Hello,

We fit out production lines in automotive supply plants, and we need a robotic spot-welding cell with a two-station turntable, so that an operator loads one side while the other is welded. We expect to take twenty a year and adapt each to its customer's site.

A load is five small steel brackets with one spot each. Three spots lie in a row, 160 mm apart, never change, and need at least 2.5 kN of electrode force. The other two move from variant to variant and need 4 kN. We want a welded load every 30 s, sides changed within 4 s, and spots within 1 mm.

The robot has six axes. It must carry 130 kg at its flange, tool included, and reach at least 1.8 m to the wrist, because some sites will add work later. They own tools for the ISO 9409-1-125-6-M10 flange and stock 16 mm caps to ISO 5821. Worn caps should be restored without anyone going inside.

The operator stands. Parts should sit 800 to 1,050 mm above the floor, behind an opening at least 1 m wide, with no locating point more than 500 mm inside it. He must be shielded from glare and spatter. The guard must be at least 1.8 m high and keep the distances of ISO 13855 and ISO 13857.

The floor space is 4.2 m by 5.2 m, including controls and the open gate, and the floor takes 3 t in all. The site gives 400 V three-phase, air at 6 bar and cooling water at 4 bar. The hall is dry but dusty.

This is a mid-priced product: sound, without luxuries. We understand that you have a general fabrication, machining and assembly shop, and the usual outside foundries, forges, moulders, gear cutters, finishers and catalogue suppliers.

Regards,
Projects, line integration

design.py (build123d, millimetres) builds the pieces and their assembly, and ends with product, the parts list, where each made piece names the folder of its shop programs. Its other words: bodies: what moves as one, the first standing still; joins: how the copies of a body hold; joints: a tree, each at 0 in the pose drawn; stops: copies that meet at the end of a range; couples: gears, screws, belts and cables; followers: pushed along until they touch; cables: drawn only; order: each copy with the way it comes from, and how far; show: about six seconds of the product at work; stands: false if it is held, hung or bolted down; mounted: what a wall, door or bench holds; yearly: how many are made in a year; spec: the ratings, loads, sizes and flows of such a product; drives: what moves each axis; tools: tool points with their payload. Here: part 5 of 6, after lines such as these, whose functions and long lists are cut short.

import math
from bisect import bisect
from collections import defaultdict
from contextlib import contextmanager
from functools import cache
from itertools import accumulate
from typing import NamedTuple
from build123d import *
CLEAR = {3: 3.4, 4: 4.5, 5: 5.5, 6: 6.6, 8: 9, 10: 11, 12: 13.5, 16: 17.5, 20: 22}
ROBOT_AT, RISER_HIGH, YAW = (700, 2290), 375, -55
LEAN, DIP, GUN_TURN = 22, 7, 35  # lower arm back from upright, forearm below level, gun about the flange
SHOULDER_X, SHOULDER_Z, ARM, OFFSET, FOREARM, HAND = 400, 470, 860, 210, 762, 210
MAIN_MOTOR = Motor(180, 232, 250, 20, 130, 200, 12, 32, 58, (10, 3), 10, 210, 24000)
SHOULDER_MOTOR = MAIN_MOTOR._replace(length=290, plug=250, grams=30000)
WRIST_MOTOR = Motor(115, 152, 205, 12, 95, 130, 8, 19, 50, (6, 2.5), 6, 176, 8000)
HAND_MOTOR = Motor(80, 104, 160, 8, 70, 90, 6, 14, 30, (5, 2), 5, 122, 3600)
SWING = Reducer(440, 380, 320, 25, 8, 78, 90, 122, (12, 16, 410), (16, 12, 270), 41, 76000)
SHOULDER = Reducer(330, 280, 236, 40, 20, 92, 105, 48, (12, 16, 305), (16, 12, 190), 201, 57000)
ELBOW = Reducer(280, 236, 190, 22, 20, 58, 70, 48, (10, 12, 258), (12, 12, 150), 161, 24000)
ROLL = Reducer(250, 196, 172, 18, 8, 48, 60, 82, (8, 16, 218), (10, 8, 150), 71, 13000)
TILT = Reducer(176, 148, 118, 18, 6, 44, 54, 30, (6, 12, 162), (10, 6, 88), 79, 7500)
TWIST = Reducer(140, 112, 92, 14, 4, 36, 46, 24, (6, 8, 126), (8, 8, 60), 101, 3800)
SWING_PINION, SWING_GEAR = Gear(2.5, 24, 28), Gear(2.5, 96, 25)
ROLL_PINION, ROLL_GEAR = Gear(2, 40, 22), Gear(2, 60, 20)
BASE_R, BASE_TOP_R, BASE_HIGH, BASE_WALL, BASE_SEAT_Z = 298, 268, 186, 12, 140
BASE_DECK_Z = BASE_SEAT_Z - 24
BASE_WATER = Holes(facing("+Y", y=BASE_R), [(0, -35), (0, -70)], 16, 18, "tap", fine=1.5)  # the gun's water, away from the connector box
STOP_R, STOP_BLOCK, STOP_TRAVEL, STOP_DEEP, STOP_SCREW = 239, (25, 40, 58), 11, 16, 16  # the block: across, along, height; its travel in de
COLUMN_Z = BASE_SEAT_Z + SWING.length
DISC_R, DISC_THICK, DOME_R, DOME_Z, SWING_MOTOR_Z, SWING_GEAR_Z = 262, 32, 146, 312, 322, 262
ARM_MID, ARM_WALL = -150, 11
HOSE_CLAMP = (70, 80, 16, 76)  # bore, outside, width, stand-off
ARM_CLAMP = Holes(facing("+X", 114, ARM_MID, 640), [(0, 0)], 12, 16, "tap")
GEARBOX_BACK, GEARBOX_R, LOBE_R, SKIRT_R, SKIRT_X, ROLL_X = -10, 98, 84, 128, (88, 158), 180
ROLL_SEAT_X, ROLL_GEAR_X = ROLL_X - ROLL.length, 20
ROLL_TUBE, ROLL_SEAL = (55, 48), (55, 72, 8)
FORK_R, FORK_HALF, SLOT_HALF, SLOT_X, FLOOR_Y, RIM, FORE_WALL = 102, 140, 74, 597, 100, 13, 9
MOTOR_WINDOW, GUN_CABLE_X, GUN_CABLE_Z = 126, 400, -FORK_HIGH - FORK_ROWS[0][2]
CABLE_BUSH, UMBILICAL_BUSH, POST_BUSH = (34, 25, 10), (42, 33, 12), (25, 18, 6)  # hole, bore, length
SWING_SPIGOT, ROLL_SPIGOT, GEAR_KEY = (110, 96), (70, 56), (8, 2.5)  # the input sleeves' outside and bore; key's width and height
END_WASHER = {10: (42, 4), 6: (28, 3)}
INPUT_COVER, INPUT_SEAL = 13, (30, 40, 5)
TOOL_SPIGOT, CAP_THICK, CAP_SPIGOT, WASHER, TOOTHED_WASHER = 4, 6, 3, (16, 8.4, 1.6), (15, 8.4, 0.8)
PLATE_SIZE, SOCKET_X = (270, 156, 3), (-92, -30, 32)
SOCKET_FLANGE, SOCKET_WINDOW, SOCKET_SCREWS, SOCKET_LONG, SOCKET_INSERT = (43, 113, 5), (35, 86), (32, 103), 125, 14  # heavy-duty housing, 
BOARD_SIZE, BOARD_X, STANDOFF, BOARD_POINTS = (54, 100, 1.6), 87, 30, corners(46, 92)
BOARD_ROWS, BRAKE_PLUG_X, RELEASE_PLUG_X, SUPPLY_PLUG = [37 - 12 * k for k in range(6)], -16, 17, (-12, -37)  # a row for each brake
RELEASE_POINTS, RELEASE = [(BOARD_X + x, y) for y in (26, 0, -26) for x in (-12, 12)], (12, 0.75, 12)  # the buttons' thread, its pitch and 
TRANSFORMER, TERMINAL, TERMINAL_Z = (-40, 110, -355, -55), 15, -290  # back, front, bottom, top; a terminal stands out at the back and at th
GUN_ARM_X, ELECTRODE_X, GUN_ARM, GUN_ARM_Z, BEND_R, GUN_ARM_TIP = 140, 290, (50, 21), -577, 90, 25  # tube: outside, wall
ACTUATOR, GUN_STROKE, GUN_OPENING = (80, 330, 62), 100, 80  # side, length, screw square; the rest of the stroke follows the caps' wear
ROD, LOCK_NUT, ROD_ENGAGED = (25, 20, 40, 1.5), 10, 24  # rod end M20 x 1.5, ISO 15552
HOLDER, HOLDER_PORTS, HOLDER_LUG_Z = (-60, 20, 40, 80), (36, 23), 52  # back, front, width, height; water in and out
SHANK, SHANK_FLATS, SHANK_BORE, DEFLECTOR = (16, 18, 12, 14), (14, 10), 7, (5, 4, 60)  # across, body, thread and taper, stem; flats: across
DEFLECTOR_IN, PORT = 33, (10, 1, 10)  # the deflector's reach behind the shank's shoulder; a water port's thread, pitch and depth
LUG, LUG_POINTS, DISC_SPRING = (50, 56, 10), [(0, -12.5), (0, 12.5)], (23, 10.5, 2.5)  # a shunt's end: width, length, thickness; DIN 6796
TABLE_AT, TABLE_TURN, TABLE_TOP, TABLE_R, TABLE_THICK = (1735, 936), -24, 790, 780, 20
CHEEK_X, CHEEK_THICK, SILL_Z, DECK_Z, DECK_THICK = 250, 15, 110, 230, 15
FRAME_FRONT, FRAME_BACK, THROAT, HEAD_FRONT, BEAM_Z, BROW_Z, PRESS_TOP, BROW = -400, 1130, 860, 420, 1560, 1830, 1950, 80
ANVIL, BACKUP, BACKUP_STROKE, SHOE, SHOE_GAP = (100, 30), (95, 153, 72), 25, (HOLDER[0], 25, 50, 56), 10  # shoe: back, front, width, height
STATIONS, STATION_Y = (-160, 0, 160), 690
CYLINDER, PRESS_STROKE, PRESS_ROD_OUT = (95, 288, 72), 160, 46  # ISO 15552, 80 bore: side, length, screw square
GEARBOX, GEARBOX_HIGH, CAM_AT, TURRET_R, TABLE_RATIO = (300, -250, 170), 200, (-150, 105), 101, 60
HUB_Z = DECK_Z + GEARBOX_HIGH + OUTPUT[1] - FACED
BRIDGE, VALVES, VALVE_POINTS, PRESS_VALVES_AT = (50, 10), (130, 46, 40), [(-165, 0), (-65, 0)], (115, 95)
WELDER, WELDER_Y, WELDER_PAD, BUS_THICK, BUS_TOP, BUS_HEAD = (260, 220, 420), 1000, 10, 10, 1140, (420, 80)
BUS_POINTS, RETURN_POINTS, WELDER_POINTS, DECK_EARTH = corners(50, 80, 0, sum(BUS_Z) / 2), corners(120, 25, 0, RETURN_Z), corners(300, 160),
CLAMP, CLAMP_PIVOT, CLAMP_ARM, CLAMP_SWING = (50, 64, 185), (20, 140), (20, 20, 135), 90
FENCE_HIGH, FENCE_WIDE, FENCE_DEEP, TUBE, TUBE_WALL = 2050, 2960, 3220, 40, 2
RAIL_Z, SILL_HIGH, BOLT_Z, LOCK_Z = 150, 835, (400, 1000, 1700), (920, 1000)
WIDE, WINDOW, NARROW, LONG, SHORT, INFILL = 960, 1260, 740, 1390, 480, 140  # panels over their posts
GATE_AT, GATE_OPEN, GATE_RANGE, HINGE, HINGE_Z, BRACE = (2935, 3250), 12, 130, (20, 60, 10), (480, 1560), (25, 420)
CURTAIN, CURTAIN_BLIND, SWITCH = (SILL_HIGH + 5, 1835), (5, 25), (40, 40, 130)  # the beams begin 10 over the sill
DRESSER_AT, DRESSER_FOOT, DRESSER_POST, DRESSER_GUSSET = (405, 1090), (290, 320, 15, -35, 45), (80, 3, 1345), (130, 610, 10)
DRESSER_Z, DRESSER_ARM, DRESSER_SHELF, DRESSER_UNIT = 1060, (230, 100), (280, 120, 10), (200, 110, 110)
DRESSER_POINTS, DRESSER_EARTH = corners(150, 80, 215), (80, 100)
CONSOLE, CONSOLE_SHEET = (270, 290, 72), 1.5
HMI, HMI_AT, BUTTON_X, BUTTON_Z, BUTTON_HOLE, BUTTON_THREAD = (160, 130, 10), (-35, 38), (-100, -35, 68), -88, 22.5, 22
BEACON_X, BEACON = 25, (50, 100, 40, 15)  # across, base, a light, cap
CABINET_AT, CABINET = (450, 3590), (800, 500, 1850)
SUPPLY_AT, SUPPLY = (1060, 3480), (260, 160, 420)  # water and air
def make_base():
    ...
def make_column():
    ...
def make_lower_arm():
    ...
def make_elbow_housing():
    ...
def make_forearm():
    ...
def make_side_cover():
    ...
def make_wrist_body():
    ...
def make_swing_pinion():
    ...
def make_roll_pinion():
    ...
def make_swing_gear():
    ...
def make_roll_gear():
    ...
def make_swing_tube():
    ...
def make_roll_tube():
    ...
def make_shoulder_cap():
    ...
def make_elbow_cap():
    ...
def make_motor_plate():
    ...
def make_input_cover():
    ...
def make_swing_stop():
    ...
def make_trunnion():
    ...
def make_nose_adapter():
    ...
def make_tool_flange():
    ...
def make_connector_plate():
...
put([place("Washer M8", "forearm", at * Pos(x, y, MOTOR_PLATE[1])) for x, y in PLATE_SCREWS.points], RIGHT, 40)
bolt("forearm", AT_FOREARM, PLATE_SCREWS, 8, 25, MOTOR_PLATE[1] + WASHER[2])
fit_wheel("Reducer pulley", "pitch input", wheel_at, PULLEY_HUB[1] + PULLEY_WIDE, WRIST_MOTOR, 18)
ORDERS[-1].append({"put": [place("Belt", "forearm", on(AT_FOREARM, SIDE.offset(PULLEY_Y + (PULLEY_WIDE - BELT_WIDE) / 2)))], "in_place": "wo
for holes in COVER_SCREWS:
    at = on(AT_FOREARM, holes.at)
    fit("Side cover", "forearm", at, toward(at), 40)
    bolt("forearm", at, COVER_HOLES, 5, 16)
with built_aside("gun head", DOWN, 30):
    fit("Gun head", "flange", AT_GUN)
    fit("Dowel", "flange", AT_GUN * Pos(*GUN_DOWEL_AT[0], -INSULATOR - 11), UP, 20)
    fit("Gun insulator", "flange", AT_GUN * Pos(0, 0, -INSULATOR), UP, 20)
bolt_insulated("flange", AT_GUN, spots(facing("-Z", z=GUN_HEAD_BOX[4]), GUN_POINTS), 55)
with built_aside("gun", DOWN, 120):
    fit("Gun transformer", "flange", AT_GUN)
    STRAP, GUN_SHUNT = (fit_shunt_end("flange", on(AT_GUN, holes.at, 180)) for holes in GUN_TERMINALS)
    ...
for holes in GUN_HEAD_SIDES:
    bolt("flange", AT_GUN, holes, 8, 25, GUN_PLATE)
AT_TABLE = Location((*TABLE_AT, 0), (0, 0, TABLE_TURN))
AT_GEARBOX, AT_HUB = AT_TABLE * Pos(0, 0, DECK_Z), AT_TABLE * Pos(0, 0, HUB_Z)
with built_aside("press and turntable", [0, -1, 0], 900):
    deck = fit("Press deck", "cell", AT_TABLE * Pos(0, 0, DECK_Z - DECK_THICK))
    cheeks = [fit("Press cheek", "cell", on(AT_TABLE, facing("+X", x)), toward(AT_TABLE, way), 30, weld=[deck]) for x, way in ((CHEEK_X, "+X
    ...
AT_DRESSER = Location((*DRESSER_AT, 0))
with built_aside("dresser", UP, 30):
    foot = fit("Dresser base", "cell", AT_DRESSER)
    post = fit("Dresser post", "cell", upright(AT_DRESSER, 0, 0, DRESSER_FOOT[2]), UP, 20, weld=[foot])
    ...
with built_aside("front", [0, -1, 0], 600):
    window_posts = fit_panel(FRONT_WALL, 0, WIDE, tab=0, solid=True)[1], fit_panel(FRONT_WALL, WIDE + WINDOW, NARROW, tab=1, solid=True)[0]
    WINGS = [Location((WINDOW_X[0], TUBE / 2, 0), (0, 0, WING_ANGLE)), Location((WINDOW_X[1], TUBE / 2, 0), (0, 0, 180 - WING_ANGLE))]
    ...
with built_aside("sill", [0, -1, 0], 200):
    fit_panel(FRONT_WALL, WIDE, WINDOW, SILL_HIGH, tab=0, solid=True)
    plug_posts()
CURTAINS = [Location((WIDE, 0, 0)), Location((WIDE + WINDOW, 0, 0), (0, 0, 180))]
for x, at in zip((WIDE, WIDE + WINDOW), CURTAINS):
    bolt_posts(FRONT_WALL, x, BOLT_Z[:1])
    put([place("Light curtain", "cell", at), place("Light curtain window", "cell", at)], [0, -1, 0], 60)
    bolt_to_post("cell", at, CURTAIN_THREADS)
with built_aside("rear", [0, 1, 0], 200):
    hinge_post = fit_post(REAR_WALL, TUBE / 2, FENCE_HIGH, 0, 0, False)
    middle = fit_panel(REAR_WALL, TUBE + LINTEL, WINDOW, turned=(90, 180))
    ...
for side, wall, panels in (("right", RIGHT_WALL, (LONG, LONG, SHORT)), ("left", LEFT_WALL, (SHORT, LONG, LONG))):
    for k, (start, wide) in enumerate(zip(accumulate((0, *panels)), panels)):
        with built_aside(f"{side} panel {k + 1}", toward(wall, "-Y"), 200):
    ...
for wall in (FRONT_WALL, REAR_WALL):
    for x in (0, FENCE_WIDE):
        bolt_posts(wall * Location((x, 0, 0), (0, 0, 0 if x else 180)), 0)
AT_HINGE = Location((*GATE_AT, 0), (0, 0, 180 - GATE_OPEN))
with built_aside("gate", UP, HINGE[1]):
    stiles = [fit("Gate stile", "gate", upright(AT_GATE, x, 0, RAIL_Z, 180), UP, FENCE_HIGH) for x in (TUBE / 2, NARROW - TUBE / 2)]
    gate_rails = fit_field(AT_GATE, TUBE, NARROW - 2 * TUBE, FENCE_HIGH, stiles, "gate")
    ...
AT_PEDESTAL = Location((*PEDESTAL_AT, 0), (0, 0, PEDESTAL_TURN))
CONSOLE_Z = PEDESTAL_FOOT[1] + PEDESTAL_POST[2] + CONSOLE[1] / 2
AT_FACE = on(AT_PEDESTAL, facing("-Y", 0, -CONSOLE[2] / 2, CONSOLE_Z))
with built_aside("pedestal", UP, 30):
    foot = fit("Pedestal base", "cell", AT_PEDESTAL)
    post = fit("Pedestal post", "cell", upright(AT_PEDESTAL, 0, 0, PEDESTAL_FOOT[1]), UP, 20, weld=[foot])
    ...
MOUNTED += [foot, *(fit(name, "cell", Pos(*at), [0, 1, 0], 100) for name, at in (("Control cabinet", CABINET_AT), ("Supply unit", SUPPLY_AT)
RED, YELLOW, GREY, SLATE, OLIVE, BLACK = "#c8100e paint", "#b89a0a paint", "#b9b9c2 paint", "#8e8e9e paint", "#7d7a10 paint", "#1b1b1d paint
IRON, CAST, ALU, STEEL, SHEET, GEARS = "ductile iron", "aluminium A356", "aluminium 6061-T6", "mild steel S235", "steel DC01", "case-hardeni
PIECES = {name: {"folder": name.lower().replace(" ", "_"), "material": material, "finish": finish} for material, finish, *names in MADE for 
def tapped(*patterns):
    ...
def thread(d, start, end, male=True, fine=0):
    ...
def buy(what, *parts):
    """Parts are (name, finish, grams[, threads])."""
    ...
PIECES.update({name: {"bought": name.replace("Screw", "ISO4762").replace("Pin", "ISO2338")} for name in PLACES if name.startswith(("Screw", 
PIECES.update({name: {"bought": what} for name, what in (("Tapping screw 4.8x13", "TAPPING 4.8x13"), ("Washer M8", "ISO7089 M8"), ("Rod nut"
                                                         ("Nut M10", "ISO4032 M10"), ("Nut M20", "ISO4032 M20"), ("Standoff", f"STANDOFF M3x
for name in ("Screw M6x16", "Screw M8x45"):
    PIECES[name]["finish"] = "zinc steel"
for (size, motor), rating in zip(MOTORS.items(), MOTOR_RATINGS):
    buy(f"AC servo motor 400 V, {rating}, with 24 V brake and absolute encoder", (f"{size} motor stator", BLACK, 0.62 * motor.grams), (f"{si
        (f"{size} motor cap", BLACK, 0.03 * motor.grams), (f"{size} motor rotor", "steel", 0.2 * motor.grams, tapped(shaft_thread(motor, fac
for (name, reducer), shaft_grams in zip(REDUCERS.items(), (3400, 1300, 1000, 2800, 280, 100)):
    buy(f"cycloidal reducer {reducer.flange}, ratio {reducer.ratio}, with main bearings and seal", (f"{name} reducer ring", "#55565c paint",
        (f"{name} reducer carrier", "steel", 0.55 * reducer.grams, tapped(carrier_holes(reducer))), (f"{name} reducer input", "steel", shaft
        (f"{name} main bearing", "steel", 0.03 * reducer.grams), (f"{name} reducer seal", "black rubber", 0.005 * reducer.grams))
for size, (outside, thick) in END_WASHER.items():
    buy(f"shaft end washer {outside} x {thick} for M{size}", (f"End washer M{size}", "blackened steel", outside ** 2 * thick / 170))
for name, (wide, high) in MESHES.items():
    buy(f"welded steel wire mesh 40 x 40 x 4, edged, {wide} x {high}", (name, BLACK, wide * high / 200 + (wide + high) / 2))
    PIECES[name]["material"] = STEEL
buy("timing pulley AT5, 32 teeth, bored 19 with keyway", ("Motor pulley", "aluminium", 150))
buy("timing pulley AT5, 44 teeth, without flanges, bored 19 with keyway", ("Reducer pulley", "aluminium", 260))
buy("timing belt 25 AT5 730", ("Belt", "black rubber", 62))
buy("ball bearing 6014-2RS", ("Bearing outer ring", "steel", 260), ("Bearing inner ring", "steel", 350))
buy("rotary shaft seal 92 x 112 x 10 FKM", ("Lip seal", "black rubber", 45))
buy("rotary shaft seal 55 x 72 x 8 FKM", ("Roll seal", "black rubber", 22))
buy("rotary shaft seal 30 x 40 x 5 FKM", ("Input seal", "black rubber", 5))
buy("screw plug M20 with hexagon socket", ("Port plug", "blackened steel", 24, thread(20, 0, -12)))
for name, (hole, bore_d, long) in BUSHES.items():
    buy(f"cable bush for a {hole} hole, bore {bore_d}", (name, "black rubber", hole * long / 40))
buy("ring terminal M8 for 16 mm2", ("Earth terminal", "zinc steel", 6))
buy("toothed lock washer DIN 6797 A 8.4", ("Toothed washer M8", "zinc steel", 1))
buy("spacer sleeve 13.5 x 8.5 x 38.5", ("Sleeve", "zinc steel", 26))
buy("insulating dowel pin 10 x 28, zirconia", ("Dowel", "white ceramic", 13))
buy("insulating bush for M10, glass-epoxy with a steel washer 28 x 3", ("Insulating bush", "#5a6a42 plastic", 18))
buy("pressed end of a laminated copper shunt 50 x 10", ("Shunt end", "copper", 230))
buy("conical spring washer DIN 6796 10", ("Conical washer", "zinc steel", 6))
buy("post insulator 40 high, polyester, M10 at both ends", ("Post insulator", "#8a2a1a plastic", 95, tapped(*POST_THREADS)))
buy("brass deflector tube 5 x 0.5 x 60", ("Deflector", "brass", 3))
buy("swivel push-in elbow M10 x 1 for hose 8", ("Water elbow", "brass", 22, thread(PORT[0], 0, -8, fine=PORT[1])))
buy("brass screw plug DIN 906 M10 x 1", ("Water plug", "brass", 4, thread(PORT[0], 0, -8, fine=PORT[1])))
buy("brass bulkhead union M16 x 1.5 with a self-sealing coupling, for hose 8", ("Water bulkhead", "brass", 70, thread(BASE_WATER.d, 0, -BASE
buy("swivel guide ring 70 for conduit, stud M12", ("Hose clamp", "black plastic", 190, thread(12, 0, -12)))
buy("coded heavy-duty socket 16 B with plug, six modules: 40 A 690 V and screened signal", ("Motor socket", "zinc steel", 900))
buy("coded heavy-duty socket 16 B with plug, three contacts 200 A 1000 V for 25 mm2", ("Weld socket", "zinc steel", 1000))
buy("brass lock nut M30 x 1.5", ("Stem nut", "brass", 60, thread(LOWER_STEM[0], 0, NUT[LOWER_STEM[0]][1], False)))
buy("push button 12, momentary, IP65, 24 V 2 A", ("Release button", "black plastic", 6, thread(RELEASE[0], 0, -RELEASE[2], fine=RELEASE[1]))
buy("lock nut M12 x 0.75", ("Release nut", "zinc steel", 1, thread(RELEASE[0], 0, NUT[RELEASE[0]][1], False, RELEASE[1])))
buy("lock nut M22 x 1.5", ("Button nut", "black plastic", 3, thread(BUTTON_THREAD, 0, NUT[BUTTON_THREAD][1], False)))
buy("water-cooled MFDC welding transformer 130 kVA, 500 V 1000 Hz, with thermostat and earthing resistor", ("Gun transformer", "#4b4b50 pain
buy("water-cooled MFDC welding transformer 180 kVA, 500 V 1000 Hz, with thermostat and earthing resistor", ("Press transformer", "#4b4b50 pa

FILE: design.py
buy("servo actuator with roller screw and brake, 4.5 kN, stroke 100, 400 V", ("Gun actuator", BLACK, 8500, tapped(ACTUATOR_THREADS)), ("Gun actuator rod", "chrome", 1400, thread(ROD[1], -GUN_ROD_OUT, -GUN_ROD_OUT - ROD[2], fine=ROD[3])))
for name, size, stroke, grams in (("Press cylinder", CYLINDER, PRESS_STROKE, (3200, 1400)), ("Back-up cylinder", BACKUP, BACKUP_STROKE, (2300, 900))):
    buy(f"air cylinder ISO 15552, bore 80, stroke {stroke}, non-rotating", (name, "aluminium", grams[0], tapped(cylinder_threads(size))),
        (f"{name} rod", "chrome", grams[1], thread(ROD[1], -PRESS_ROD_OUT, -PRESS_ROD_OUT - ROD[2], fine=ROD[3])))
buy("electrode cap ISO 5821 F 16 x 20, CuCrZr", ("Electrode cap", "copper", 22))
buy("tip dresser with gear motor 400 V 0.4 kW", ("Tip dresser", "#34424f paint", 12000, tapped(DRESSER_THREADS)))  # its cutter turns inside it
buy("roller-cam gearbox, centres 150, ratio 60", ("Table gearbox", "#0f4a12 paint", 62000, tapped(GEARBOX_MOTOR)), ("Table gearbox turret", "steel", 34000, tapped(OUTPUT_THREADS)), ("Table gearbox cam", "steel", 10000))
buy("levelling foot M20, pad 100 with anchor hole", ("Levelling foot", BLACK, 900, thread(20, 40, SILL_Z + 15)))
buy("pneumatic power clamp cylinder 50, 160 Nm, with sensors", ("Power clamp", "aluminium", 1900, tapped(CLAMP_THREADS)), ("Power clamp arm", "steel", 500))
buy("valve island, four 5/2 valves, 24 V 8 W", ("Valve island", "#2a7fb5 plastic", 600))
buy("ribbed plug for square tube 40 x 2", ("Post plug 40", "#b89a0a plastic", 9))
buy("ribbed plug for square tube 80 x 3", ("Post plug 80", "#8e8e9e plastic", 30))
buy("weld-on lift-off hinge 120", ("Hinge pin half", YELLOW, 125), ("Hinge socket half", YELLOW, 70))
buy("gate interlock with guard locking, 24 V 6 W, two channels", ("Gate switch", "#b89a0a plastic", 450, tapped(LOCK_THREADS)))
buy("gate handle with bolt, coded actuator and escape release", ("Gate handle", "#b89a0a plastic", 350, tapped(LOCK_THREADS)))  # bolt and levers are left out
buy("safety light curtain type 4, resolution 14, 965 high, 24 V 5 W", ("Light curtain", "#9c8c0c paint", 1300, tapped(CURTAIN_THREADS)), ("Light curtain window", "#8a0c0c plastic", 90))
buy("touch panel 5.7 inch, 24 V 8 W", ("Touch panel", "#85858c plastic", 600, tapped(HMI_THREADS)), ("Touch screen", "#1f5fa8 plastic", 40))
STEM_THREAD = thread(BUTTON_THREAD, 0, -36)
buy("push button 22, 24 V", ("Push button", "black plastic", 40, STEM_THREAD), ("Push button cap", "#b01818 plastic", 3))
buy("selector switch 22, 24 V", ("Selector", "black plastic", 40, STEM_THREAD), ("Selector knob", "#d8d8d8 plastic", 4))
buy("emergency stop button 22, two channels, 24 V", ("Emergency stop", "#e0c810 plastic", 55, STEM_THREAD), ("Emergency stop head", "#c01414 plastic", 8))
buy("signal tower 50, three LED lights, 24 V 3 W", ("Beacon base", "#b5b5a5 plastic", 120, thread(BUTTON_THREAD, 0, -14)), ("Beacon green", "#10a818 plastic", 45), ("Beacon amber", "#d85a08 plastic", 45), ("Beacon red", "#b80c10 plastic", 45),
    ("Beacon cap", "#e4e4dc plastic", 15))
buy("robot, weld and safety controller in its cabinet, 400 V three-phase, with fault-current monitors", ("Control cabinet", "#56543a paint", 220000))
buy("water and air unit with stop valves, filters, regulator and three flow switches", ("Supply unit", "#56543a paint", 14000))
for name in ("Hinge pin half", "Hinge socket half"):
    PIECES[name]["material"] = STEEL

# ================================================================ axes
# The ranges are the free arm's. In this cell the safe controller keeps it off table, press, guard and floor, and holds roll and twist to the 200 degrees each way that the umbilical's loop gives.
JOINTS, COUPLES, DRIVES, STOPS = [], [], [], []


def joint(name, link, moves, frame, at, axis, span=None, kind="hinge", **more):
    JOINTS.append({"name": name, "type": kind, "on": link, "moves": moves, "at": point(frame, *at), "axis": toward(frame, axis), **({"range": list(span)} if span else {}), **more})


def servo_axis(name, link, moves, frame, at, axis, span, rated, speed, ratio, gears, stage=None, **more):
    """A driven hinge. The reducer's input turns ratio times as fast about the same axis; stage couples the motor to it, where they aren't one shaft."""
    carrier, motor_at, stator, rotor = SERVOS[name]
    joint(name, link, moves, frame, at, axis, span, **more)
    joint(f"{name} rotor", carrier, f"{name} rotor", *((motor_at, (0, 0, 0), "+Z") if name == "table" else (frame, (frame.inverse() * motor_at).position, axis)))
    if stage:
        joint(f"{name} input", carrier, f"{name} input", frame, at, axis)
    COUPLES.append({"follows": f"{name} {'input' if stage else 'rotor'}", "drive": name, "ratio": ratio, "between": gears, "unit": True})
    COUPLES.extend([{"follows": f"{name} rotor", "drive": f"{name} input", **stage}] if stage else [])
    DRIVES.append({"joint": name, "by": [stator, rotor], "rated": rated, "peak": round(2.5 * rated), "speed": speed, "brake": True})


def inside(name):
    return [f"{name} reducer input-1", f"{name} reducer carrier-1"]


def spur_stage(name, small, large):
    return {"ratio": -large.teeth / small.teeth, "between": [f"{name} pinion-1", f"{name} gear-1"]}


CLEAR_OF_TABLE = {"shoulder": -12, "elbow": -12, "pitch": 24}
servo_axis("swing", "cell", "column", AT_BASE, (0, 0, COLUMN_Z - 40), "+Z", (-180, 180), 3700, 110, -SWING.ratio, inside("Swing"), spur_stage("Swing", SWING_PINION, SWING_GEAR))
servo_axis("shoulder", "column", "lower arm", AT_ARM, (0, -40, 0), "+Y", (LEAN - 60, LEAN + 125), 4900, 110, SHOULDER.ratio, inside("Shoulder"))
servo_axis("elbow", "lower arm", "elbow", AT_ELBOW, (0, -80, 0), "+Y", (-120, 45), 3100, 110, -ELBOW.ratio, inside("Elbow"))
servo_axis("roll", "elbow", "forearm", AT_FOREARM, (ROLL_X - 20, 0, 0), "+X", (-280, 280), 640, 190, 1 - ROLL.ratio, [inside("Roll")[0], "Roll reducer ring-1"], spur_stage("Roll", ROLL_PINION, ROLL_GEAR))
servo_axis("pitch", "forearm", "wrist", AT_WRIST, (0, -FLOOR_Y, 0), "+Y", (DIP - 210, DIP + 30), 640, 190, TILT.ratio, inside("Pitch"), {"between": ["Motor pulley-1", "Reducer pulley-1"], "belt": "Belt-1"})
servo_axis("twist", "wrist", "flange", AT_WRIST, (TWIST_X + 20, 0, 0), "+X", (-2700, 2700), 315, 230, TWIST.ratio, inside("Twist"))
servo_axis("table", "cell", "table", AT_GEARBOX, (0, 0, GEARBOX_HIGH / 2), "+Z", (0, 180), 1350, 60, TABLE_RATIO, ["Table gearbox cam-1", "Table gearbox turret-1"], after=CLEAR_OF_TABLE)
joint("swing stop", "cell", "swing stop", AT_BASE, (0, 0, BASE_HIGH - STOP_DEEP), "+Z", (-STOP_TRAVEL, STOP_TRAVEL), lifts_off=True)
STOPS += [{"joint": "swing stop", "at": end, "between": [swing_stop, base]} for end in (-STOP_TRAVEL, STOP_TRAVEL)]
FOLLOWERS = [{"joint": "swing stop", "between": [swing_stop, DOG], "pushed": True}]
# A head and its back-up share one valve: they close on 1 bar, and take the 6 bar only when both have landed.
RAMS = [("gun", "flange", "gun rod", AT_ACTUATOR, GUN_OPENING, ["Gun actuator-1", "Gun actuator rod-1"], [RAM_CAPS["gun rod"], FIXED_CAP], 4500, 300)]
for k, (at, below) in enumerate(zip(HEADS, BACKUPS), 1):
    RAMS += [(f"head {k}", "cell", f"head {k}", at, PRESS_OPENING, [f"Press cylinder-{k}", f"Press cylinder rod-{k}"], [RAM_CAPS[f"head {k}"], LOWER_CAPS[-k]], 3000, 200),
             (f"back-up {k}", "cell", f"back-up {k}", below, SHOE_GAP, [f"Back-up cylinder-{k}", f"Back-up cylinder rod-{k}"], [f"Contact shoe-{k}", STEMS[-k]], 3000, 200)]
for name, link, moves, frame, opening, unit, shut, force, speed in RAMS:
    joint(name, link, moves, frame, (0, 0, 0), "-Z", (0, opening), "slide")
    STOPS += [{"joint": name, "at": 0, "between": unit}, {"joint": name, "at": opening, "between": shut}]
    DRIVES.append({"joint": name, "by": unit, "rated": force, "peak": force, "speed": speed, "brake": name == "gun"})
for k, (frame, shut) in enumerate(CLAMPS, 1):
    joint(f"clamp {k}", "table", f"clamp {k}", frame, (0, *CLAMP_PIVOT), "+X", (-CLAMP_SWING, 0) if shut else (0, CLAMP_SWING))
    DRIVES.append({"joint": f"clamp {k}", "by": [f"Power clamp-{k}", f"Power clamp arm-{k}"], "rated": 160, "peak": 160, "speed": 180, "brake": False})
joint("gate", "cell", "gate", AT_HINGE, (0, 0, HINGE_Z[0]), "-Z", (-GATE_OPEN, GATE_RANGE - GATE_OPEN), holds_by="hand", lifts_off=True)
STOPS += [{"joint": "gate", "at": -GATE_OPEN, "between": [gate_rails[1], lintel]}, {"joint": "gate", "at": GATE_RANGE - GATE_OPEN, "between": [stiles[0], gate_stop]}]

# Rails, all from the cabinet on 400 V three-phase behind its main switch and 125 A fuses: the drives' 560 V link, 60 A; two weld inverters 500 V 1000 Hz, 200 A (gun) and 600 A (press) in pulses,
#   each with its own breaker and fault-current monitor, and a duty held to 20%; brakes 24 V 8 A; controls 24 V 4 A. From the supply unit: air 6 bar, through the cabinet's dump valves; water 4 bar in three circuits with flow switches.
# Motors 1, 2, 3 and table: a drive of 20 A, 60 A peak each, one hybrid cable of 13 (4 x 4 mm2 with earth, brake pair, encoder pair); those of the arm by socket 1, on a power and a signal module each.
# Motors 4 and 5: 18 A drives, hybrid cables of 10 (4 x 1.5 mm2); motor 6 and the gun's actuator: 9 A drives, hybrid cables of 8 (4 x 0.75 mm2); all by socket 2.
# Brakes: a switched 24 V output for each axis, a standing 24 V and their return come by socket 2 to the brake board, whose six outputs join the hybrid cables behind the sockets. Each coil has a suppressor
#   diode, so that its brake falls in 30 ms, and a button that opens it alone while it is held. The table's brake has its output in the cabinet.
# Gun, 10 kA: 3 x 25 mm2 for weld power and earth by socket 3, two water hoses by the bulkheads in the base's side, and the actuator's cable share one sleeve of 32 from the base to the gun.
#   Current: transformer, shunt, holder, cap, work, cap, fixed arm, arm holder, strap; both poles are insulated from the gun's frame. Transformer, moving cap and fixed cap take their water side by side.
# Press, 3 x 10 kA: transformer, bus bar, shunts, insulated heads, work, lower electrodes, insulated shoes, shunts, return bar. Each head has its own two hoses; the six lower electrodes lie in series.
# Valve islands: air, 24 V and field bus in one umbilical each; the twin tubes to each cylinder and clamp are drawn as one, simplified. Tip dresser: a contactor, 400 V 1.2 A.
# Riser, press, dresser and each table plate have an earth wire of 16 mm2; each secondary is earthed through its resistor and watched; guard and pedestal carry 24 V only.
# Stop button and gate switch: two channels each to the safety controller. The drives brake to a stand, the brakes fall, and then power, weld current and air are cut (stop category 1).
# The light curtain is a zone of its own: it takes the torque off the table's drive and the air off the clamps at the window, while the arm and the press work on behind the screen.
#   The table indexes only after the curtain is clear and the start button is pressed, and a broken beam then stops it on its peak torque.
# The harness slides through its three guide rings: the loop over the column feeds the shoulder, the one behind the elbow feeds the elbow, and the one beside the gun feeds the wrist.
CABLES, EARTH_WIRE, WATER_HOSE = [], "#9ab020 plastic", "#2a2a2e rubber"


def cable(d, *stations, finish="black rubber"):
    """Stations are (body, frame, point, heading)."""
    CABLES.append({"d": d, "finish": finish, "through": [[body, point(frame, *at), toward(frame, way)] for body, frame, at, way in stations]})


def lane(stations, u, v):
    """The same way, u and v aside of it."""
    side, last, moved_stations = Vector(toward(AT_BASE, "+Y")), None, []
    for body, frame, at, way in stations:
        heading = Vector(toward(frame, way))
        side -= (last + heading) * (side.dot(heading) / (1 + last.dot(heading))) if last else Vector()
        moved_stations.append((body, WORLD, tuple(Vector(point(frame, *at)) + side * u + heading.cross(side) * v), tuple(last := heading)))
    return moved_stations


CLAMP_X, HOSE_Y = ARM_CLAMP.at.origin.X + HOSE_CLAMP[3], -GEARBOX_R - HOSE_CLAMP[3]
THROUGH_BASE = [("cell", AT_BASE, (-100, 0, 12), "+X"), ("cell", AT_BASE, (0, 0, BASE_DECK_Z - 4), "+Z"), ("cell", AT_BASE, (0, 0, DOME_Z + 15), "+Z")]
SHOULDER_LOOP = [("column", AT_RING, (0, 0, HOSE_CLAMP[3]), "-X")] + [("column", AT_BASE, at, way) for at, way in (((-30, 70, 650), "-X"), ((-145, -40, 650), "-Y"), ((-30, ARM_MID, 640), "+X"))]
INTO_ARM = [("lower arm", AT_ARM, (-140, ARM_MID, 232), (1, 0, 0.05)), ("lower arm", AT_ARM, (10, ARM_MID, 285), (1, 0, 0.75))]
CONDUIT = [("lower arm", AT_ARM, (118, ARM_MID, 415), (0.6, 0, 1)), ("lower arm", AT_ARM, (CLAMP_X, ARM_MID, 640), "+Z"), ("lower arm", AT_ARM, (CLAMP_X + 12, ARM_MID - 10, 850), (0.05, -0.05, 1))]
HOSE = [("elbow", AT_FOREARM, at, way) for at, way in (((35, HOSE_Y, 0), "-X"), ((-235, -215, 0), "-X"), ((-350, -100, 0), "+Y"))]
INTO_FOREARM = [("elbow", AT_FOREARM, (-235, 12, 0), "+X"), ("elbow", AT_FOREARM, (-60, 0, 0), "+X"), ("elbow", AT_FOREARM, (ROLL_X + 20, 0, 0), "+X"), ("forearm", AT_FOREARM, (280, 0, 0), "+X")]
TO_ELBOW = THROUGH_BASE + SHOULDER_LOOP + INTO_ARM + CONDUIT + HOSE
SOCKETS = [("cell", AT_PLATE, (x, 0, PLATE_SIZE[2] - SOCKET_INSERT), "-Z") for x in SOCKET_X]
cable(13, SOCKETS[0], *lane(THROUGH_BASE, -24, 18), ("column", AT_BASE, (-30, -110, 480), (-0.2, -0.8, 0.6)), ("column", AT_BASE, (-100, -175, 530), (-1, 0, 0.1)), PLUGS["swing"])
cable(13, SOCKETS[0], *lane(THROUGH_BASE, 24, -20), ("column", AT_BASE, (25, 120, 460), (0.35, 1, 0.3)), PLUGS["shoulder"])
cable(13, SOCKETS[0], *lane(TO_ELBOW, -16, 0), ("elbow", AT_ELBOW, (-350, 30, 140), (0, 1, -1)), ("elbow", AT_ELBOW, (-250, 170, 15), (0.8, 1, -0.3)), PLUGS["elbow"])
cable(10, SOCKETS[1], *lane(TO_ELBOW, -10, -14), ("elbow", AT_ELBOW, (-330, 10, 130), (0.4, 1, -1)), ("elbow", AT_ELBOW, (-240, 85, 85), (1, 0.3, 0)), PLUGS["roll"])
cable(10, SOCKETS[1], *lane(TO_ELBOW + INTO_FOREARM, -10, 14), PLUGS["pitch"])
cable(8, SOCKETS[1], *lane(TO_ELBOW + INTO_FOREARM, -1, 19.5), ("forearm", AT_FOREARM, (418, 95, 30), (0.25, 1, 0)), ("forearm", AT_FOREARM, (475, 142, 25), "+X"), ("forearm", AT_FOREARM, (FOREARM - 42, 150, 0), "+X"),
      ("forearm", AT_FOREARM, (FOREARM, 110, 0), "-Y"), PLUGS["twist"])
GUN_BOX_X, GUN_BOX_Z = TRANSFORMER[0] - 60, TRANSFORMER[3] - 60
GUN_LOOP = [((-200, 245, -170), (0.3, 0.2, -1)), ((0, 230, -370), "+X"), ((130, 205, -245), "+Z"), ((0, 210, GUN_BOX_Z), "-X"), ((-110, 210, GUN_BOX_Z), "-X"), ((-215, 105, GUN_BOX_Z), "-Y"), ((-110, 0, GUN_BOX_Z), "+X"),
            ((GUN_BOX_X, 0, GUN_BOX_Z), "+X")]
cable(32, SOCKETS[2], *lane(TO_ELBOW + INTO_FOREARM, 7.5, 0), *(("forearm", AT_FOREARM, (GUN_CABLE_X, 0, GUN_CABLE_Z + z), "-Z") for z in (UMBILICAL_BUSH[2], -20)), *(("flange", AT_GUN, *station) for station in GUN_LOOP))
cable(8, SOCKETS[1], ("cell", AT_BASE, (-150, -6, 20), "+X"))
BULKHEADS = [on(AT_BASE, BASE_WATER.at) * Pos(x, y) for x, y in BASE_WATER.points]
for k, at in enumerate(BULKHEADS):
    cable(8, ("cell", at, (0, 0, -BULKHEAD[0]), "-Z"), ("cell", AT_BASE, (-190, 130, 30 + 15 * k), "-Y"), ("cell", AT_BASE, (-130, 12, 12 + 8 * k), "+X"), finish=WATER_HOSE)
for stations in (SHOULDER_LOOP + INTO_ARM[:1], CONDUIT):
    cable(54, *stations, finish="#2c2c2e plastic")
cable(54, CONDUIT[-1], *HOSE, finish="#77777c plastic")
cable(8, *(("flange", AT_GUN, (x, 0, TRANSFORMER[3] - 15), "+X") for x in (TRANSFORMER[1], ELECTRODE_X - ACTUATOR[0] / 2 + 3)))


def shunt(start, end, body, frame, a, b, z, way):
    """Laminated copper 50 x 10 in a U whose legs stand at a and b of the frame's x, and turn at z; way is 1 for a U that points up."""
    r, run = abs(b - a) / 2, math.copysign(1, b - a)
    turns = [((a, 0, z), (0, 0, way)), (((a + b) / 2, 0, z + way * r), (run, 0, 0)), ((b, 0, z), (0, 0, -way))]
    cable(LUG[2], (*start, "-Y"), *((body, frame, *station) for station in turns), (*end, "+Y"), finish="copper")


GUN_LEGS, PRESS_LEGS = (TRANSFORMER[1] + TERMINAL + LUG[2] / 2, ELECTRODE_X + HOLDER[0] - LUG[2] / 2), (BUS_Y - BUS_THICK - LUG[2] / 2, STATION_Y - HOLDER[0] + LUG[2] / 2)
shunt(GUN_SHUNT, RAM_SHUNTS["gun rod"], "gun rod", AT_GUN, *GUN_LEGS, -160, 1)
cable(LUG[2], (*STRAP, "-Y"), (*ARM_STRAP, "+Y"), finish="copper")
for spout, y in zip(RAM_WATER["gun rod"], (48, -48)):
    cable(8, ("flange", AT_GUN, (TRANSFORMER[1], y, -270), "+X"), ("flange", AT_GUN, (138, y, -242), "+Z"), ("gun rod", AT_GUN, (180, y, -115), "+X"), ("gun rod", AT_GUN, (222, y, -160), "-Z"),
          ("gun rod", AT_GUN, (222, y, -320), "-Z"), (*spout, "-X"), finish=WATER_HOSE)
UNDER_ARM = [((TRANSFORMER[0], 45, -335), "-X"), ((-70, 45, -365), "-Z"), ((-70, 45, -410), "-Z"), ((-35, 40, -445), "+X"), ((60, 10, -445), "+X"), ((GUN_ARM_X - 35, 0, GUN_ARM_Z + BEND_R), "-Z"),
             ((GUN_ARM_X + BEND_R, 0, GUN_ARM_Z - 35), "+X")]
cable(8, *(("flange", AT_GUN, *station) for station in UNDER_ARM), (*ARM_WATER[0], "-X"), finish=WATER_HOSE)
cable(8, (*ARM_WATER[1], "+X"), ("flange", AT_GUN, (TRANSFORMER[1], 54, -340), "-X"), finish=WATER_HOSE)
for k, (y, (x, row)) in enumerate(zip([*BOARD_ROWS, SUPPLY_PLUG[1]], [*((BRAKE_PLUG_X, k // 3) for k in range(6)), (SUPPLY_PLUG[0], 1)])):
    cable(4, ("cell", AT_BOARD, (x, y, 8), "+Z"), ("cell", AT_PLATE, (15, -y, -75 - 3 * k), "-X"), ("cell", AT_PLATE, (SOCKET_X[row], -y, PLATE_SIZE[2] - SOCKET_INSERT), "+Z"))
for y, (u, v) in zip(BOARD_ROWS, RELEASE_POINTS[::-1]):
    edge = BOARD_SIZE[0] / 2 + 9
    for s in (-2, 2):
        cable(1.5, ("cell", AT_BOARD, (RELEASE_PLUG_X + s, y, 8), "+Z"), ("cell", AT_BOARD, (edge, y + s, 8), "-Z"), ("cell", AT_BOARD, (edge - 8, y + s, -4), "-X"), ("cell", AT_PLATE, (u + s, v, PLATE_SIZE[2] - 18), "+Z"))

for k, x in enumerate(STATIONS, 1):
    across = AT_TABLE * Location((x, 0, 0), (0, 0, 90))
    shunt(BUS_SHUNTS[k - 1], RAM_SHUNTS[f"head {k}"], "cell", across, *PRESS_LEGS, 975, -1)
    shunt(RETURN_SHUNTS[k - 1], RAM_SHUNTS[f"back-up {k}"], f"back-up {k}", across, *PRESS_LEGS, 350, -1)
    for spout, side in zip(RAM_WATER[f"head {k}"], (1, -1)):
        cable(8, (*spout, "+X"), ("cell", AT_TABLE, (x + 55 * side, 800, 1000), (0, 0.3, -1)), ("cell", AT_TABLE, (x + 65 * side, BUS_Y, 930), "+Y"), ("cell", AT_TABLE, (x / 2 + 20 * side, WELDER_Y, DECK_Z + WELDER[2]), "-Z"), finish=WATER_HOSE)
    valve = ("cell", AT_PRESS_VALVES, (VALVE_X + x / 5, VALVES[1] / 2, 20), "+Y")
    cable(8, valve, ("cell", AT_TABLE, (0.6 * x, 880, BEAM_Z - 10), "-Z"), ("cell", AT_TABLE, (x, STATION_Y + CYLINDER[0] / 2 - 3, BEAM_Z - 80), "-Y"), finish="#2a7fb5 plastic")
    down = [((216 + 9 * k, 900, z), "-Z") for z in (BEAM_Z - 10, 1000)] + [((216 + 9 * k, 810, 560), "-Z")] + [((x + 75, 810, ANVIL_TOP + 6 + 10 * k), "-X")] * (x <= 0)
    cable(8, valve, *(("cell", AT_TABLE, *station) for station in down), ("cell", AT_TABLE, (x + 36, STATION_Y + BACKUP[0] / 2, ANVIL_TOP + 16), "-Y"), finish="#2a7fb5 plastic")
for (_, out), (into, _) in zip(LOWER_SPOUTS, LOWER_SPOUTS[1:]):
    between = [("table", AT_TABLE, (238, y, TABLE_TOP + 40), "+Y") for y in (-590, 590)] * (out is LOWER_SPOUTS[2][1])
    cable(8, (*out, "+X"), *between, (*into, "-X"), finish=WATER_HOSE)
for frame, _ in CLAMPS:
    behind = (AT_TABLE.inverse() * frame * Pos(0, CLAMP[1] / 2 + 45)).position
    side = math.copysign(1, behind.Y)
    cable(5, ("table", AT_VALVES, (VALVE_X + side * behind.X / 10, side * VALVES[1] / 2, 20), (0, side, 0.3)), ("table", AT_TABLE, (0.7 * behind.X, side * 170, TABLE_TOP + 30), (behind.X / 600, side, 0)),
          ("table", frame, (0, CLAMP[1] / 2 - 5, 30), "-Y"), finish="#c4c4c8 plastic")


def to_cabinet(d, x, *stations, plinth=CABINET_AT[1] - CABINET[1] / 2 + 20, **more):
    """Along the floor, under the rear fence and into the plinth."""
    cable(d, *stations, ("cell", WORLD, (x, FENCE_DEEP - 20, d / 2 + 1), "+Y"), ("cell", WORLD, (x, plinth, d / 2 + 1), "+Y"), **more)


def to_supply(d, x, *stations):
    to_cabinet(d, SUPPLY_AT[0] + x, *stations, plinth=SUPPLY_AT[1] - SUPPLY[1] / 2, finish=WATER_HOSE)


def down_turret(x, y):
    """Lines that twist with the table's half turn."""
    return [("table", AT_TABLE, (x, y, HUB_Z + 60), "-Z"), ("cell", AT_TABLE, (x, y, DECK_Z - 40), "-Z")]


def on_floor(x, y, way, d):
    return "cell", WORLD, (x, y, d / 2 + 1), way


for k, x in enumerate(SOCKET_X):
    to_cabinet(30, 270 + 50 * k, ("cell", AT_PLATE, (x, 0, PLATE_SIZE[2] + SOCKET_LONG), "+Z"), ("cell", AT_PLATE, (x, 170, 260), "+Y"))
for k, (side, spout) in enumerate(((-1, LOWER_SPOUTS[0][0]), (1, LOWER_SPOUTS[-1][1]))):
    to_supply(13, -80 + 20 * k, ("cell", BULKHEADS[k], (0, 0, BULKHEAD[1]), "+Z"), ("cell", AT_RISER, (-25, 540 + 20 * k, 250), "-Z"), on_floor(1080 + 20 * k, 2850, (-0.4, 1, 0), 13))
    to_supply(8, -30 + 15 * k, (*spout, "+X"), ("table", AT_TABLE, (-238, side * 590, TABLE_TOP + 40), (0, -side, 0)), ("table", AT_TABLE, (-130, side * 200, TABLE_TOP + 40), (0.6, -side, 0)),
              ("table", AT_TABLE, (-25, side * 70, TABLE_TOP - 30), (0, -0.3 * side, -1)), *down_turret(-15, side * 8), on_floor(1480 + 15 * k, 1200, (-0.6, 1, 0), 8), on_floor(1270 + 15 * k, 2600, "+Y", 8))
    to_supply(19, 20 + 30 * k, ("cell", AT_WELDER, (side * 70, WELDER[1] / 2, 60), "+Y"), on_floor(2270 + 60 * side, 2450, (-0.2, 1, 0), 19), on_floor(1700, 2980 + 25 * k, "-X", 19), on_floor(1220, 2980 + 25 * k, "-X", 19))
    to_cabinet(7, 440 + 20 * k, TABLE_WIRES[k], ("table", AT_TABLE, (side * 30, side * 70, TABLE_TOP - 50), (0, -0.3 * side, -1)), *down_turret(8, side * 16), on_floor(1520 + 12 * k, 1230, (-0.6, 1, 0), 7),
               on_floor(1300 + 12 * k, 2600, "+Y", 7), on_floor(900, 2920 + 15 * k, "-X", 7), finish=EARTH_WIRE)
cable(12, ("cell", Pos(*SUPPLY_AT), (-SUPPLY[0] / 2, 0, 30), "-X"), ("cell", WORLD, (CABINET_AT[0] + CABINET[0] / 2 - 5, SUPPLY_AT[1], 30), "-X"), finish="#2a7fb5 plastic")
to_cabinet(13, 560, (*PLUGS["table"][:3], "+X"), on_floor(1330, 1420, "+Y", 13), on_floor(1330, 2600, "+Y", 13), on_floor(900, 3000, "-X", 13))
to_cabinet(12, 590, ("table", AT_VALVES, (VALVE_POINTS[1][0] + 15, 0, 20), "+X"), ("table", AT_TABLE, (10, 60, TABLE_TOP - 70), "-Z"), *down_turret(0, 0),
           on_floor(1550, 1250, (-0.6, 1, 0), 12), on_floor(1360, 2600, "+Y", 12), on_floor(900, 3030, "-X", 12))
to_cabinet(32, 630, ("cell", AT_WELDER, (0, WELDER[1] / 2, 120), "+Y"), on_floor(2300, 2500, (-0.2, 1, 0), 32), on_floor(1700, 3070, "-X", 32), on_floor(900, 3070, "-X", 32))
to_cabinet(12, 670, ("cell", AT_PRESS_VALVES, (VALVE_POINTS[1][0] + 15, 0, 20), "+X"), ("cell", AT_TABLE, (200, 930, BEAM_Z - 40), "-Z"), ("cell", AT_TABLE, (200, FRAME_BACK + 20, 300), "-Z"), on_floor(2450, 2400, "+Y", 12),
           on_floor(1700, 3110, "-X", 12), on_floor(900, 3110, "-X", 12))
to_cabinet(8, 160, ("cell", AT_SHELF, (130, DRESSER_UNIT[1] / 2, -60), "+Y"), ("cell", AT_DRESSER, (55, 90, 800), "-Z"), ("cell", AT_DRESSER, (55, 150, 120), (0, 0.5, -1)), on_floor(380, 1450, (-1, 1, 0), 8), on_floor(160, 1900, "+Y", 8))
to_cabinet(7, 500, RISER_WIRE, ("cell", AT_RISER, (0, 520, RISER_HIGH - 80), "-Z"), on_floor(1160, 2750, (-0.3, 1, 0), 7), on_floor(800, 2960, "-X", 7), finish=EARTH_WIRE)

to_cabinet(7, 530, PRESS_WIRE, ("cell", AT_TABLE, (DECK_EARTH[0] + 10, FRAME_BACK + 80, 140), "-Z"), on_floor(2490, 2400, "+Y", 7), on_floor(1700, 3140, "-X", 7), on_floor(900, 3140, "-X", 7), finish=EARTH_WIRE)
to_cabinet(7, 190, DRESSER_WIRE, ("cell", AT_DRESSER, (DRESSER_EARTH[0], 215, DRESSER_FOOT[2] + 5), "+Y"), on_floor(470, 1400, (-0.3, 1, 0), 7), on_floor(190, 1900, "+Y", 7), finish=EARTH_WIRE)
for k, (frame, x) in enumerate(zip(CURTAINS, (WIDE + TUBE / 2, WIDE + WINDOW - TUBE / 2))):
    behind = TUBE / 2 + 16 + 8 * k
    to_cabinet(5, 90 + 15 * k, ("cell", WORLD, (x, TUBE / 2, CURTAIN[0] + 20), "+Y"), ("cell", WORLD, (x, behind, CURTAIN[0] - 20), "-Z"), ("cell", WORLD, (x, behind, RAIL_Z + 60), "-Z"),
               ("cell", WORLD, (x - 40, behind, RAIL_Z + 20), "-X"), ("cell", WORLD, (90, behind, RAIL_Z + 20), "-X"), ("cell", WORLD, (behind - 20, 110, RAIL_Z + 20), "+Y"), ("cell", WORLD, (behind - 20, 2800, RAIL_Z + 20), "+Y"))
cable(5, ("cell", AT_SWITCH, (12, 0, -SWITCH[2] / 2), "-Z"), ("cell", AT_SWITCH, (12, 0, RAIL_Z + 60 - LOCK_MIDDLE), "-Z"), ("cell", AT_SWITCH, (12, 40, RAIL_Z + 20 - LOCK_MIDDLE), "+Y"),
      ("cell", WORLD, (800, FENCE_DEEP + 32, RAIL_Z + 20), "-X"), ("cell", WORLD, (760, CABINET_AT[1] - CABINET[1] / 2, RAIL_Z + 20), "+Y"))
for d, u, x, start in ((10, -3.2, 780, [("cell", AT_FACE, (0, HMI_AT[1] - 50, -28), "-Y")]),
                       (6, 5.2, 810, [("cell", AT_FACE, (BUTTON_X[-1], BUTTON_Z, -36), "-Z"), ("cell", AT_FACE, (BUTTON_X[-1] - 22, BUTTON_Z, -58), "-X")])):
    to_cabinet(d, x, *start, *(("cell", AT_PEDESTAL, (u, y, z), "-Z") for y, z in ((0, CONSOLE_Z - CONSOLE[1] / 2 + 5), (-14, POST_OUTLET + 45))), ("cell", AT_OUTLET, (u, 0, 0), "+Z"),
               on_floor(2600 + 4 * u, -100, (0.2, 1, 0), d), on_floor(2620 + 4 * u, 2400, "+Y", d), on_floor(1700, 3165 + 2 * u, "-X", d), on_floor(900, 3165 + 2 * u, "-X", d))
for x in BUTTON_X[:-1]:
    cable(3, ("cell", AT_FACE, (x, BUTTON_Z, -36), "-Z"), ("cell", AT_FACE, (x / 2 + HMI_AT[0] / 2, -30, -58), "+Y"), ("cell", AT_FACE, (HMI_AT[0] + x / 4, 10, -38), "+Z"))
cable(4, ("cell", AT_BEACON, (0, 0, -14), "-Z"), ("cell", AT_FACE, (BEACON_X - 10, HMI_AT[1] + 49.5, -28), "-Y"))

# ================================================================ one cycle: clamp and index while the caps are dressed, then weld with gun and press
ARM_AXES = ("swing", "shoulder", "elbow", "roll", "pitch", "twist")
POSES = {"raised": (0, 3.6, -17.4, 0, 13.8, 0), "lifted": (-4.8, 1.6, -23.9, 0, 22.3, 10.2), "before dresser": (-16.4, 4.9, 0, 0, -4.9, 73.6), "in dresser": (-24.4, 5.4, -0.3, 0, -5.1, 65.6),
         "dressing": (-24.36, 5.47, -1.13, 0, -4.34, 65.64), "over the first": (25.7, -9.9, -2.6, 0, 12.5, 67.7), "before the first": (25.7, -13.5, 14.5, 0, -1, 67.7), "first spot": (21, -5.77, 10.62, 0, -4.85, 63),
         "before the second": (12.4, -19.3, 16.3, 0, 3, 54.4), "second spot": (9.25, -10.67, 12.83, 0, -2.16, 51.25), "away": (10, -12, -8, -20, 18, 37)}  # the spots lie in the plane of the clamped work
LOADED = {f"clamp {k}": CLAMP_SWING for k in (1, 2, 3)}
PRESSED = {f"{name} {k}": stroke for k in (1, 2, 3) for name, stroke in (("head", PRESS_OPENING), ("back-up", SHOE_GAP))}


def move(seconds, pose=None, **others):
    return {"move": {**dict(zip(ARM_AXES, POSES.get(pose, ()))), **others}, "seconds": seconds}


SHOW = [move(0.4, "raised", gate=-GATE_OPEN, **LOADED), move(0.3, "lifted"), move(1, "before dresser", table=60), move(0.5, "in dresser", table=90), move(0.3, "dressing", gun=72, table=108),
        move(0.3, "in dresser", gun=0, table=126), move(0.4, "before dresser", table=150), move(0.7, "lifted", table=180), move(0.6, "over the first"), move(0.4, "before the first"),
        move(0.6, "first spot", **PRESSED), move(0.3, gun=GUN_OPENING), move(0.3, gun=0), move(0.3, "before the first"), move(0.3, "before the second"), move(0.3, "second spot"), move(0.3, gun=GUN_OPENING),
        move(0.3, gun=0), move(0.3, "before the second"), move(0.8, "away", **dict.fromkeys(PRESSED, 0))]

if __name__ == "__main__":
    assembly = Compound(children=[
        *[at * make_riser_floor() for at in PLACES["Riser floor"]],  # Riser floor
        *[at * make_riser_drum() for at in PLACES["Riser drum"]],  # Riser drum
        *[at * make_riser_rib() for at in PLACES["Riser rib"]],  # Riser rib
        *[at * make_riser_top() for at in PLACES["Riser top"]],  # Riser top
        *[at * make_ring(*TOOTHED_WASHER) for at in PLACES["Toothed washer M8"]],  # Toothed washer M8
        *[at * make_earth_terminal() for at in PLACES["Earth terminal"]],  # Earth terminal
        *[at * make_column() for at in PLACES["Column"]],  # Column
        *[at * make_reducer_ring(SWING) for at in PLACES["Swing reducer ring"]],  # Swing reducer ring
        *[at * make_carrier(SWING) for at in PLACES["Swing reducer carrier"]],  # Swing reducer carrier
        *[at * make_hollow_input(SWING, SWING_SPIGOT, SWING.length - 10, COLUMN_Z - SWING_GEAR_Z, COLUMN_Z - SWING_GEAR_Z - SWING_GEAR.width) for at in PLACES["Swing reducer input"]],  # Swing reducer input
        *[at * make_main_bearing(SWING) for at in PLACES["Swing main bearing"]],  # Swing main bearing
        *[at * make_reducer_seal(SWING) for at in PLACES["Swing reducer seal"]],  # Swing reducer seal
        *[at * make_swing_gear() for at in PLACES["Swing gear"]],  # Swing gear
        *[at * make_base() for at in PLACES["Base"]],  # Base
        *[at * make_swing_tube() for at in PLACES["Swing tube"]],  # Swing tube
        *[at * make_swing_stop() for at in PLACES["Swing stop"]],  # Swing stop
        *[at * make_bulkhead() for at in PLACES["Water bulkhead"]],  # Water bulkhead
        *[at * make_lip_seal() for at in PLACES["Lip seal"]],  # Lip seal
        *[at * make_set_screw(8, 10) for at in PLACES["Grease plug"]],  # Grease plug
        *[at * make_connector_plate() for at in PLACES["Connector plate"]],  # Connector plate
        *[at * make_ring(4.2, 3, STANDOFF) for at in PLACES["Standoff"]],  # Standoff
        *[at * make_release_button() for at in PLACES["Release button"]],  # Release button
        *[at * make_nut(RELEASE[0]) for at in PLACES["Release nut"]],  # Release nut
        *[at * make_socket() for at in PLACES["Motor socket"]],  # Motor socket
        *[at * make_socket() for at in PLACES["Weld socket"]],  # Weld socket
        *[at * make_brake_board() for at in PLACES["Brake board"]],  # Brake board
        *[at * make_stator(MAIN_MOTOR) for at in PLACES["Main motor stator"]],  # Main motor stator
        *[at * make_brake(MAIN_MOTOR) for at in PLACES["Main motor brake"]],  # Main motor brake
        *[at * make_encoder(MAIN_MOTOR) for at in PLACES["Main motor encoder"]],  # Main motor encoder
        *[at * make_motor_cap(MAIN_MOTOR) for at in PLACES["Main motor cap"]],  # Main motor cap
        *[at * make_rotor(MAIN_MOTOR) for at in PLACES["Main motor rotor"]],  # Main motor rotor
        *[at * make_swing_pinion() for at in PLACES["Swing pinion"]],  # Swing pinion
        *[at * make_ring(END_WASHER[10][0], CLEAR[10], END_WASHER[10][1]) for at in PLACES["End washer M10"]],  # End washer M10
        *[at * make_reducer_ring(SHOULDER) for at in PLACES["Shoulder reducer ring"]],  # Shoulder reducer ring
        *[at * make_carrier(SHOULDER) for at in PLACES["Shoulder reducer carrier"]],  # Shoulder reducer carrier
        *[at * make_input_sleeve(SHOULDER, MAIN_MOTOR, MOTOR_FACES["Shoulder"]) for at in PLACES["Shoulder reducer input"]],  # Shoulder reducer input
        *[at * make_main_bearing(SHOULDER) for at in PLACES["Shoulder main bearing"]],  # Shoulder main bearing
        *[at * make_reducer_seal(SHOULDER) for at in PLACES["Shoulder reducer seal"]],  # Shoulder reducer seal
        *[at * make_stator(SHOULDER_MOTOR) for at in PLACES["Shoulder motor stator"]],  # Shoulder motor stator
        *[at * make_brake(SHOULDER_MOTOR) for at in PLACES["Shoulder motor brake"]],  # Shoulder motor brake
        *[at * make_encoder(SHOULDER_MOTOR) for at in PLACES["Shoulder motor encoder"]],  # Shoulder motor encoder
        *[at * make_motor_cap(SHOULDER_MOTOR) for at in PLACES["Shoulder motor cap"]],  # Shoulder motor cap
        *[at * make_rotor(SHOULDER_MOTOR) for at in PLACES["Shoulder motor rotor"]],  # Shoulder motor rotor
        *[at * make_lower_arm() for at in PLACES["Lower arm"]],  # Lower arm
        *[at * make_set_screw(20, 12) for at in PLACES["Port plug"]],  # Port plug
        *[at * make_shoulder_cap() for at in PLACES["Shoulder cap"]],  # Shoulder cap
        *[at * make_elbow_housing() for at in PLACES["Elbow housing"]],  # Elbow housing
        *[at * make_reducer_ring(ELBOW) for at in PLACES["Elbow reducer ring"]],  # Elbow reducer ring
        *[at * make_carrier(ELBOW) for at in PLACES["Elbow reducer carrier"]],  # Elbow reducer carrier
        *[at * make_input_sleeve(ELBOW, MAIN_MOTOR, MOTOR_FACES["Elbow"]) for at in PLACES["Elbow reducer input"]],  # Elbow reducer input
        *[at * make_main_bearing(ELBOW) for at in PLACES["Elbow main bearing"]],  # Elbow main bearing
        *[at * make_reducer_seal(ELBOW) for at in PLACES["Elbow reducer seal"]],  # Elbow reducer seal
        *[at * make_reducer_ring(ROLL) for at in PLACES["Roll reducer ring"]],  # Roll reducer ring
        *[at * make_carrier(ROLL) for at in PLACES["Roll reducer carrier"]],  # Roll reducer carrier
        *[at * make_hollow_input(ROLL, ROLL_SPIGOT, -ROLL.back - 2, ROLL_X - ROLL_GEAR_X - ROLL_GEAR.width, ROLL_X - ROLL_GEAR_X) for at in PLACES["Roll reducer input"]],  # Roll reducer input
        *[at * make_main_bearing(ROLL) for at in PLACES["Roll main bearing"]],  # Roll main bearing
        *[at * make_reducer_seal(ROLL) for at in PLACES["Roll reducer seal"]],  # Roll reducer seal
        *[at * make_roll_gear() for at in PLACES["Roll gear"]],  # Roll gear
        *[at * make_roll_tube() for at in PLACES["Roll tube"]],  # Roll tube
        *[at * make_stator(WRIST_MOTOR) for at in PLACES["Wrist motor stator"]],  # Wrist motor stator
        *[at * make_brake(WRIST_MOTOR) for at in PLACES["Wrist motor brake"]],  # Wrist motor brake
        *[at * make_encoder(WRIST_MOTOR) for at in PLACES["Wrist motor encoder"]],  # Wrist motor encoder
        *[at * make_motor_cap(WRIST_MOTOR) for at in PLACES["Wrist motor cap"]],  # Wrist motor cap
        *[at * make_rotor(WRIST_MOTOR) for at in PLACES["Wrist motor rotor"]],  # Wrist motor rotor
        *[at * make_roll_pinion() for at in PLACES["Roll pinion"]],  # Roll pinion
        *[at * make_ring(END_WASHER[6][0], CLEAR[6], END_WASHER[6][1]) for at in PLACES["End washer M6"]],  # End washer M6
        *[at * make_elbow_cap() for at in PLACES["Elbow cap"]],  # Elbow cap
        *[at * make_hose_clamp() for at in PLACES["Hose clamp"]],  # Hose clamp
        *[at * make_forearm() for at in PLACES["Forearm"]],  # Forearm
        *[at * make_lip_seal(ROLL_SEAL) for at in PLACES["Roll seal"]],  # Roll seal
        *[at * make_cable_bush(UMBILICAL_BUSH) for at in PLACES["Umbilical bush"]],  # Umbilical bush
        *[at * make_cable_bush() for at in PLACES["Cable bush"]],  # Cable bush
        *[at * make_wrist_body() for at in PLACES["Wrist body"]],  # Wrist body
        *[at * make_nose_adapter() for at in PLACES["Nose adapter"]],  # Nose adapter
        *[at * make_stator(HAND_MOTOR) for at in PLACES["Hand motor stator"]],  # Hand motor stator
        *[at * make_brake(HAND_MOTOR) for at in PLACES["Hand motor brake"]],  # Hand motor brake
        *[at * make_encoder(HAND_MOTOR) for at in PLACES["Hand motor encoder"]],  # Hand motor encoder
        *[at * make_motor_cap(HAND_MOTOR) for at in PLACES["Hand motor cap"]],  # Hand motor cap
        *[at * make_rotor(HAND_MOTOR) for at in PLACES["Hand motor rotor"]],  # Hand motor rotor
        *[at * make_reducer_ring(TWIST) for at in PLACES["Twist reducer ring"]],  # Twist reducer ring
        *[at * make_carrier(TWIST) for at in PLACES["Twist reducer carrier"]],  # Twist reducer carrier
        *[at * make_input_sleeve(TWIST, HAND_MOTOR, MOTOR_FACES["Twist"]) for at in PLACES["Twist reducer input"]],  # Twist reducer input
        *[at * make_main_bearing(TWIST) for at in PLACES["Twist main bearing"]],  # Twist main bearing
        *[at * make_reducer_seal(TWIST) for at in PLACES["Twist reducer seal"]],  # Twist reducer seal
        *[at * make_tool_flange() for at in PLACES["Tool flange"]],  # Tool flange
        *[at * make_wrist_lid() for at in PLACES["Wrist lid"]],  # Wrist lid
        *[at * make_reducer_ring(TILT) for at in PLACES["Pitch reducer ring"]],  # Pitch reducer ring
        *[at * make_carrier(TILT) for at in PLACES["Pitch reducer carrier"]],  # Pitch reducer carrier
        *[at * make_pitch_input() for at in PLACES["Pitch reducer input"]],  # Pitch reducer input
        *[at * make_main_bearing(TILT) for at in PLACES["Pitch main bearing"]],  # Pitch main bearing
        *[at * make_reducer_seal(TILT) for at in PLACES["Pitch reducer seal"]],  # Pitch reducer seal
        *[at * make_input_cover() for at in PLACES["Input cover"]],  # Input cover
        *[at * make_lip_seal(INPUT_SEAL) for at in PLACES["Input seal"]],  # Input seal
        *[at * make_bearing_ring(True) for at in PLACES["Bearing outer ring"]],  # Bearing outer ring
        *[at * make_bearing_ring(False) for at in PLACES["Bearing inner ring"]],  # Bearing inner ring
        *[at * make_trunnion() for at in PLACES["Trunnion"]],  # Trunnion
        *[at * make_motor_plate() for at in PLACES["Motor plate"]],  # Motor plate
        *[at * make_pulley(0) for at in PLACES["Motor pulley"]],  # Motor pulley
        *[at * make_ring(*WASHER) for at in PLACES["Washer M8"]],  # Washer M8
        *[at * make_pulley(1) for at in PLACES["Reducer pulley"]],  # Reducer pulley
        *[at * make_belt() for at in PLACES["Belt"]],  # Belt
        *[at * make_side_cover() for at in PLACES["Side cover"]],  # Side cover
        *[at * make_gun_head() for at in PLACES["Gun head"]],  # Gun head
        *[at * make_dowel() for at in PLACES["Dowel"]],  # Dowel
        *[at * make_gun_insulator() for at in PLACES["Gun insulator"]],  # Gun insulator
        *[at * make_insulating_bush() for at in PLACES["Insulating bush"]],  # Insulating bush
        *[at * make_gun_transformer() for at in PLACES["Gun transformer"]],  # Gun transformer
        *[at * make_shunt_end() for at in PLACES["Shunt end"]],  # Shunt end
        *[at * make_ring(*DISC_SPRING) for at in PLACES["Conical washer"]],  # Conical washer
        *[at * make_holder_insulator() for at in PLACES["Holder insulator"]],  # Holder insulator
        *[at * make_arm_holder() for at in PLACES["Arm holder"]],  # Arm holder
        *[at * make_fixed_arm() for at in PLACES["Fixed arm"]],  # Fixed arm
        *[at * make_set_screw(PORT[0], 8) for at in PLACES["Water plug"]],  # Water plug
        *[at * make_electrode_shank() for at in PLACES["Electrode shank"]],  # Electrode shank
        *[at * make_electrode_cap() for at in PLACES["Electrode cap"]],  # Electrode cap
        *[at * make_gun_plate() for at in PLACES["Gun plate"]],  # Gun plate
        *[at * make_actuator_bracket() for at in PLACES["Actuator bracket"]],  # Actuator bracket
        *[at * make_barrel(ACTUATOR, GUN_STROKE, True) for at in PLACES["Gun actuator"]],  # Gun actuator
        *[at * make_rod(ACTUATOR, GUN_STROKE, GUN_ROD_OUT) for at in PLACES["Gun actuator rod"]],  # Gun actuator rod
        *[at * make_nut(ROD[1], LOCK_NUT) for at in PLACES["Rod nut"]],  # Rod nut
        *[at * make_rod_insulator() for at in PLACES["Rod insulator"]],  # Rod insulator
        *[at * make_electrode_holder() for at in PLACES["Electrode holder"]],  # Electrode holder
        *[at * make_ring(DEFLECTOR[0] + 0.05, *DEFLECTOR[1:]) for at in PLACES["Deflector"]],  # Deflector
        *[at * make_water_elbow() for at in PLACES["Water elbow"]],  # Water elbow
        *[at * make_press_deck() for at in PLACES["Press deck"]],  # Press deck
        *[at * make_press_cheek() for at in PLACES["Press cheek"]],  # Press cheek
        *[at * make_press_beam() for at in PLACES["Press beam"]],  # Press beam
        *[at * make_anvil() for at in PLACES["Anvil"]],  # Anvil
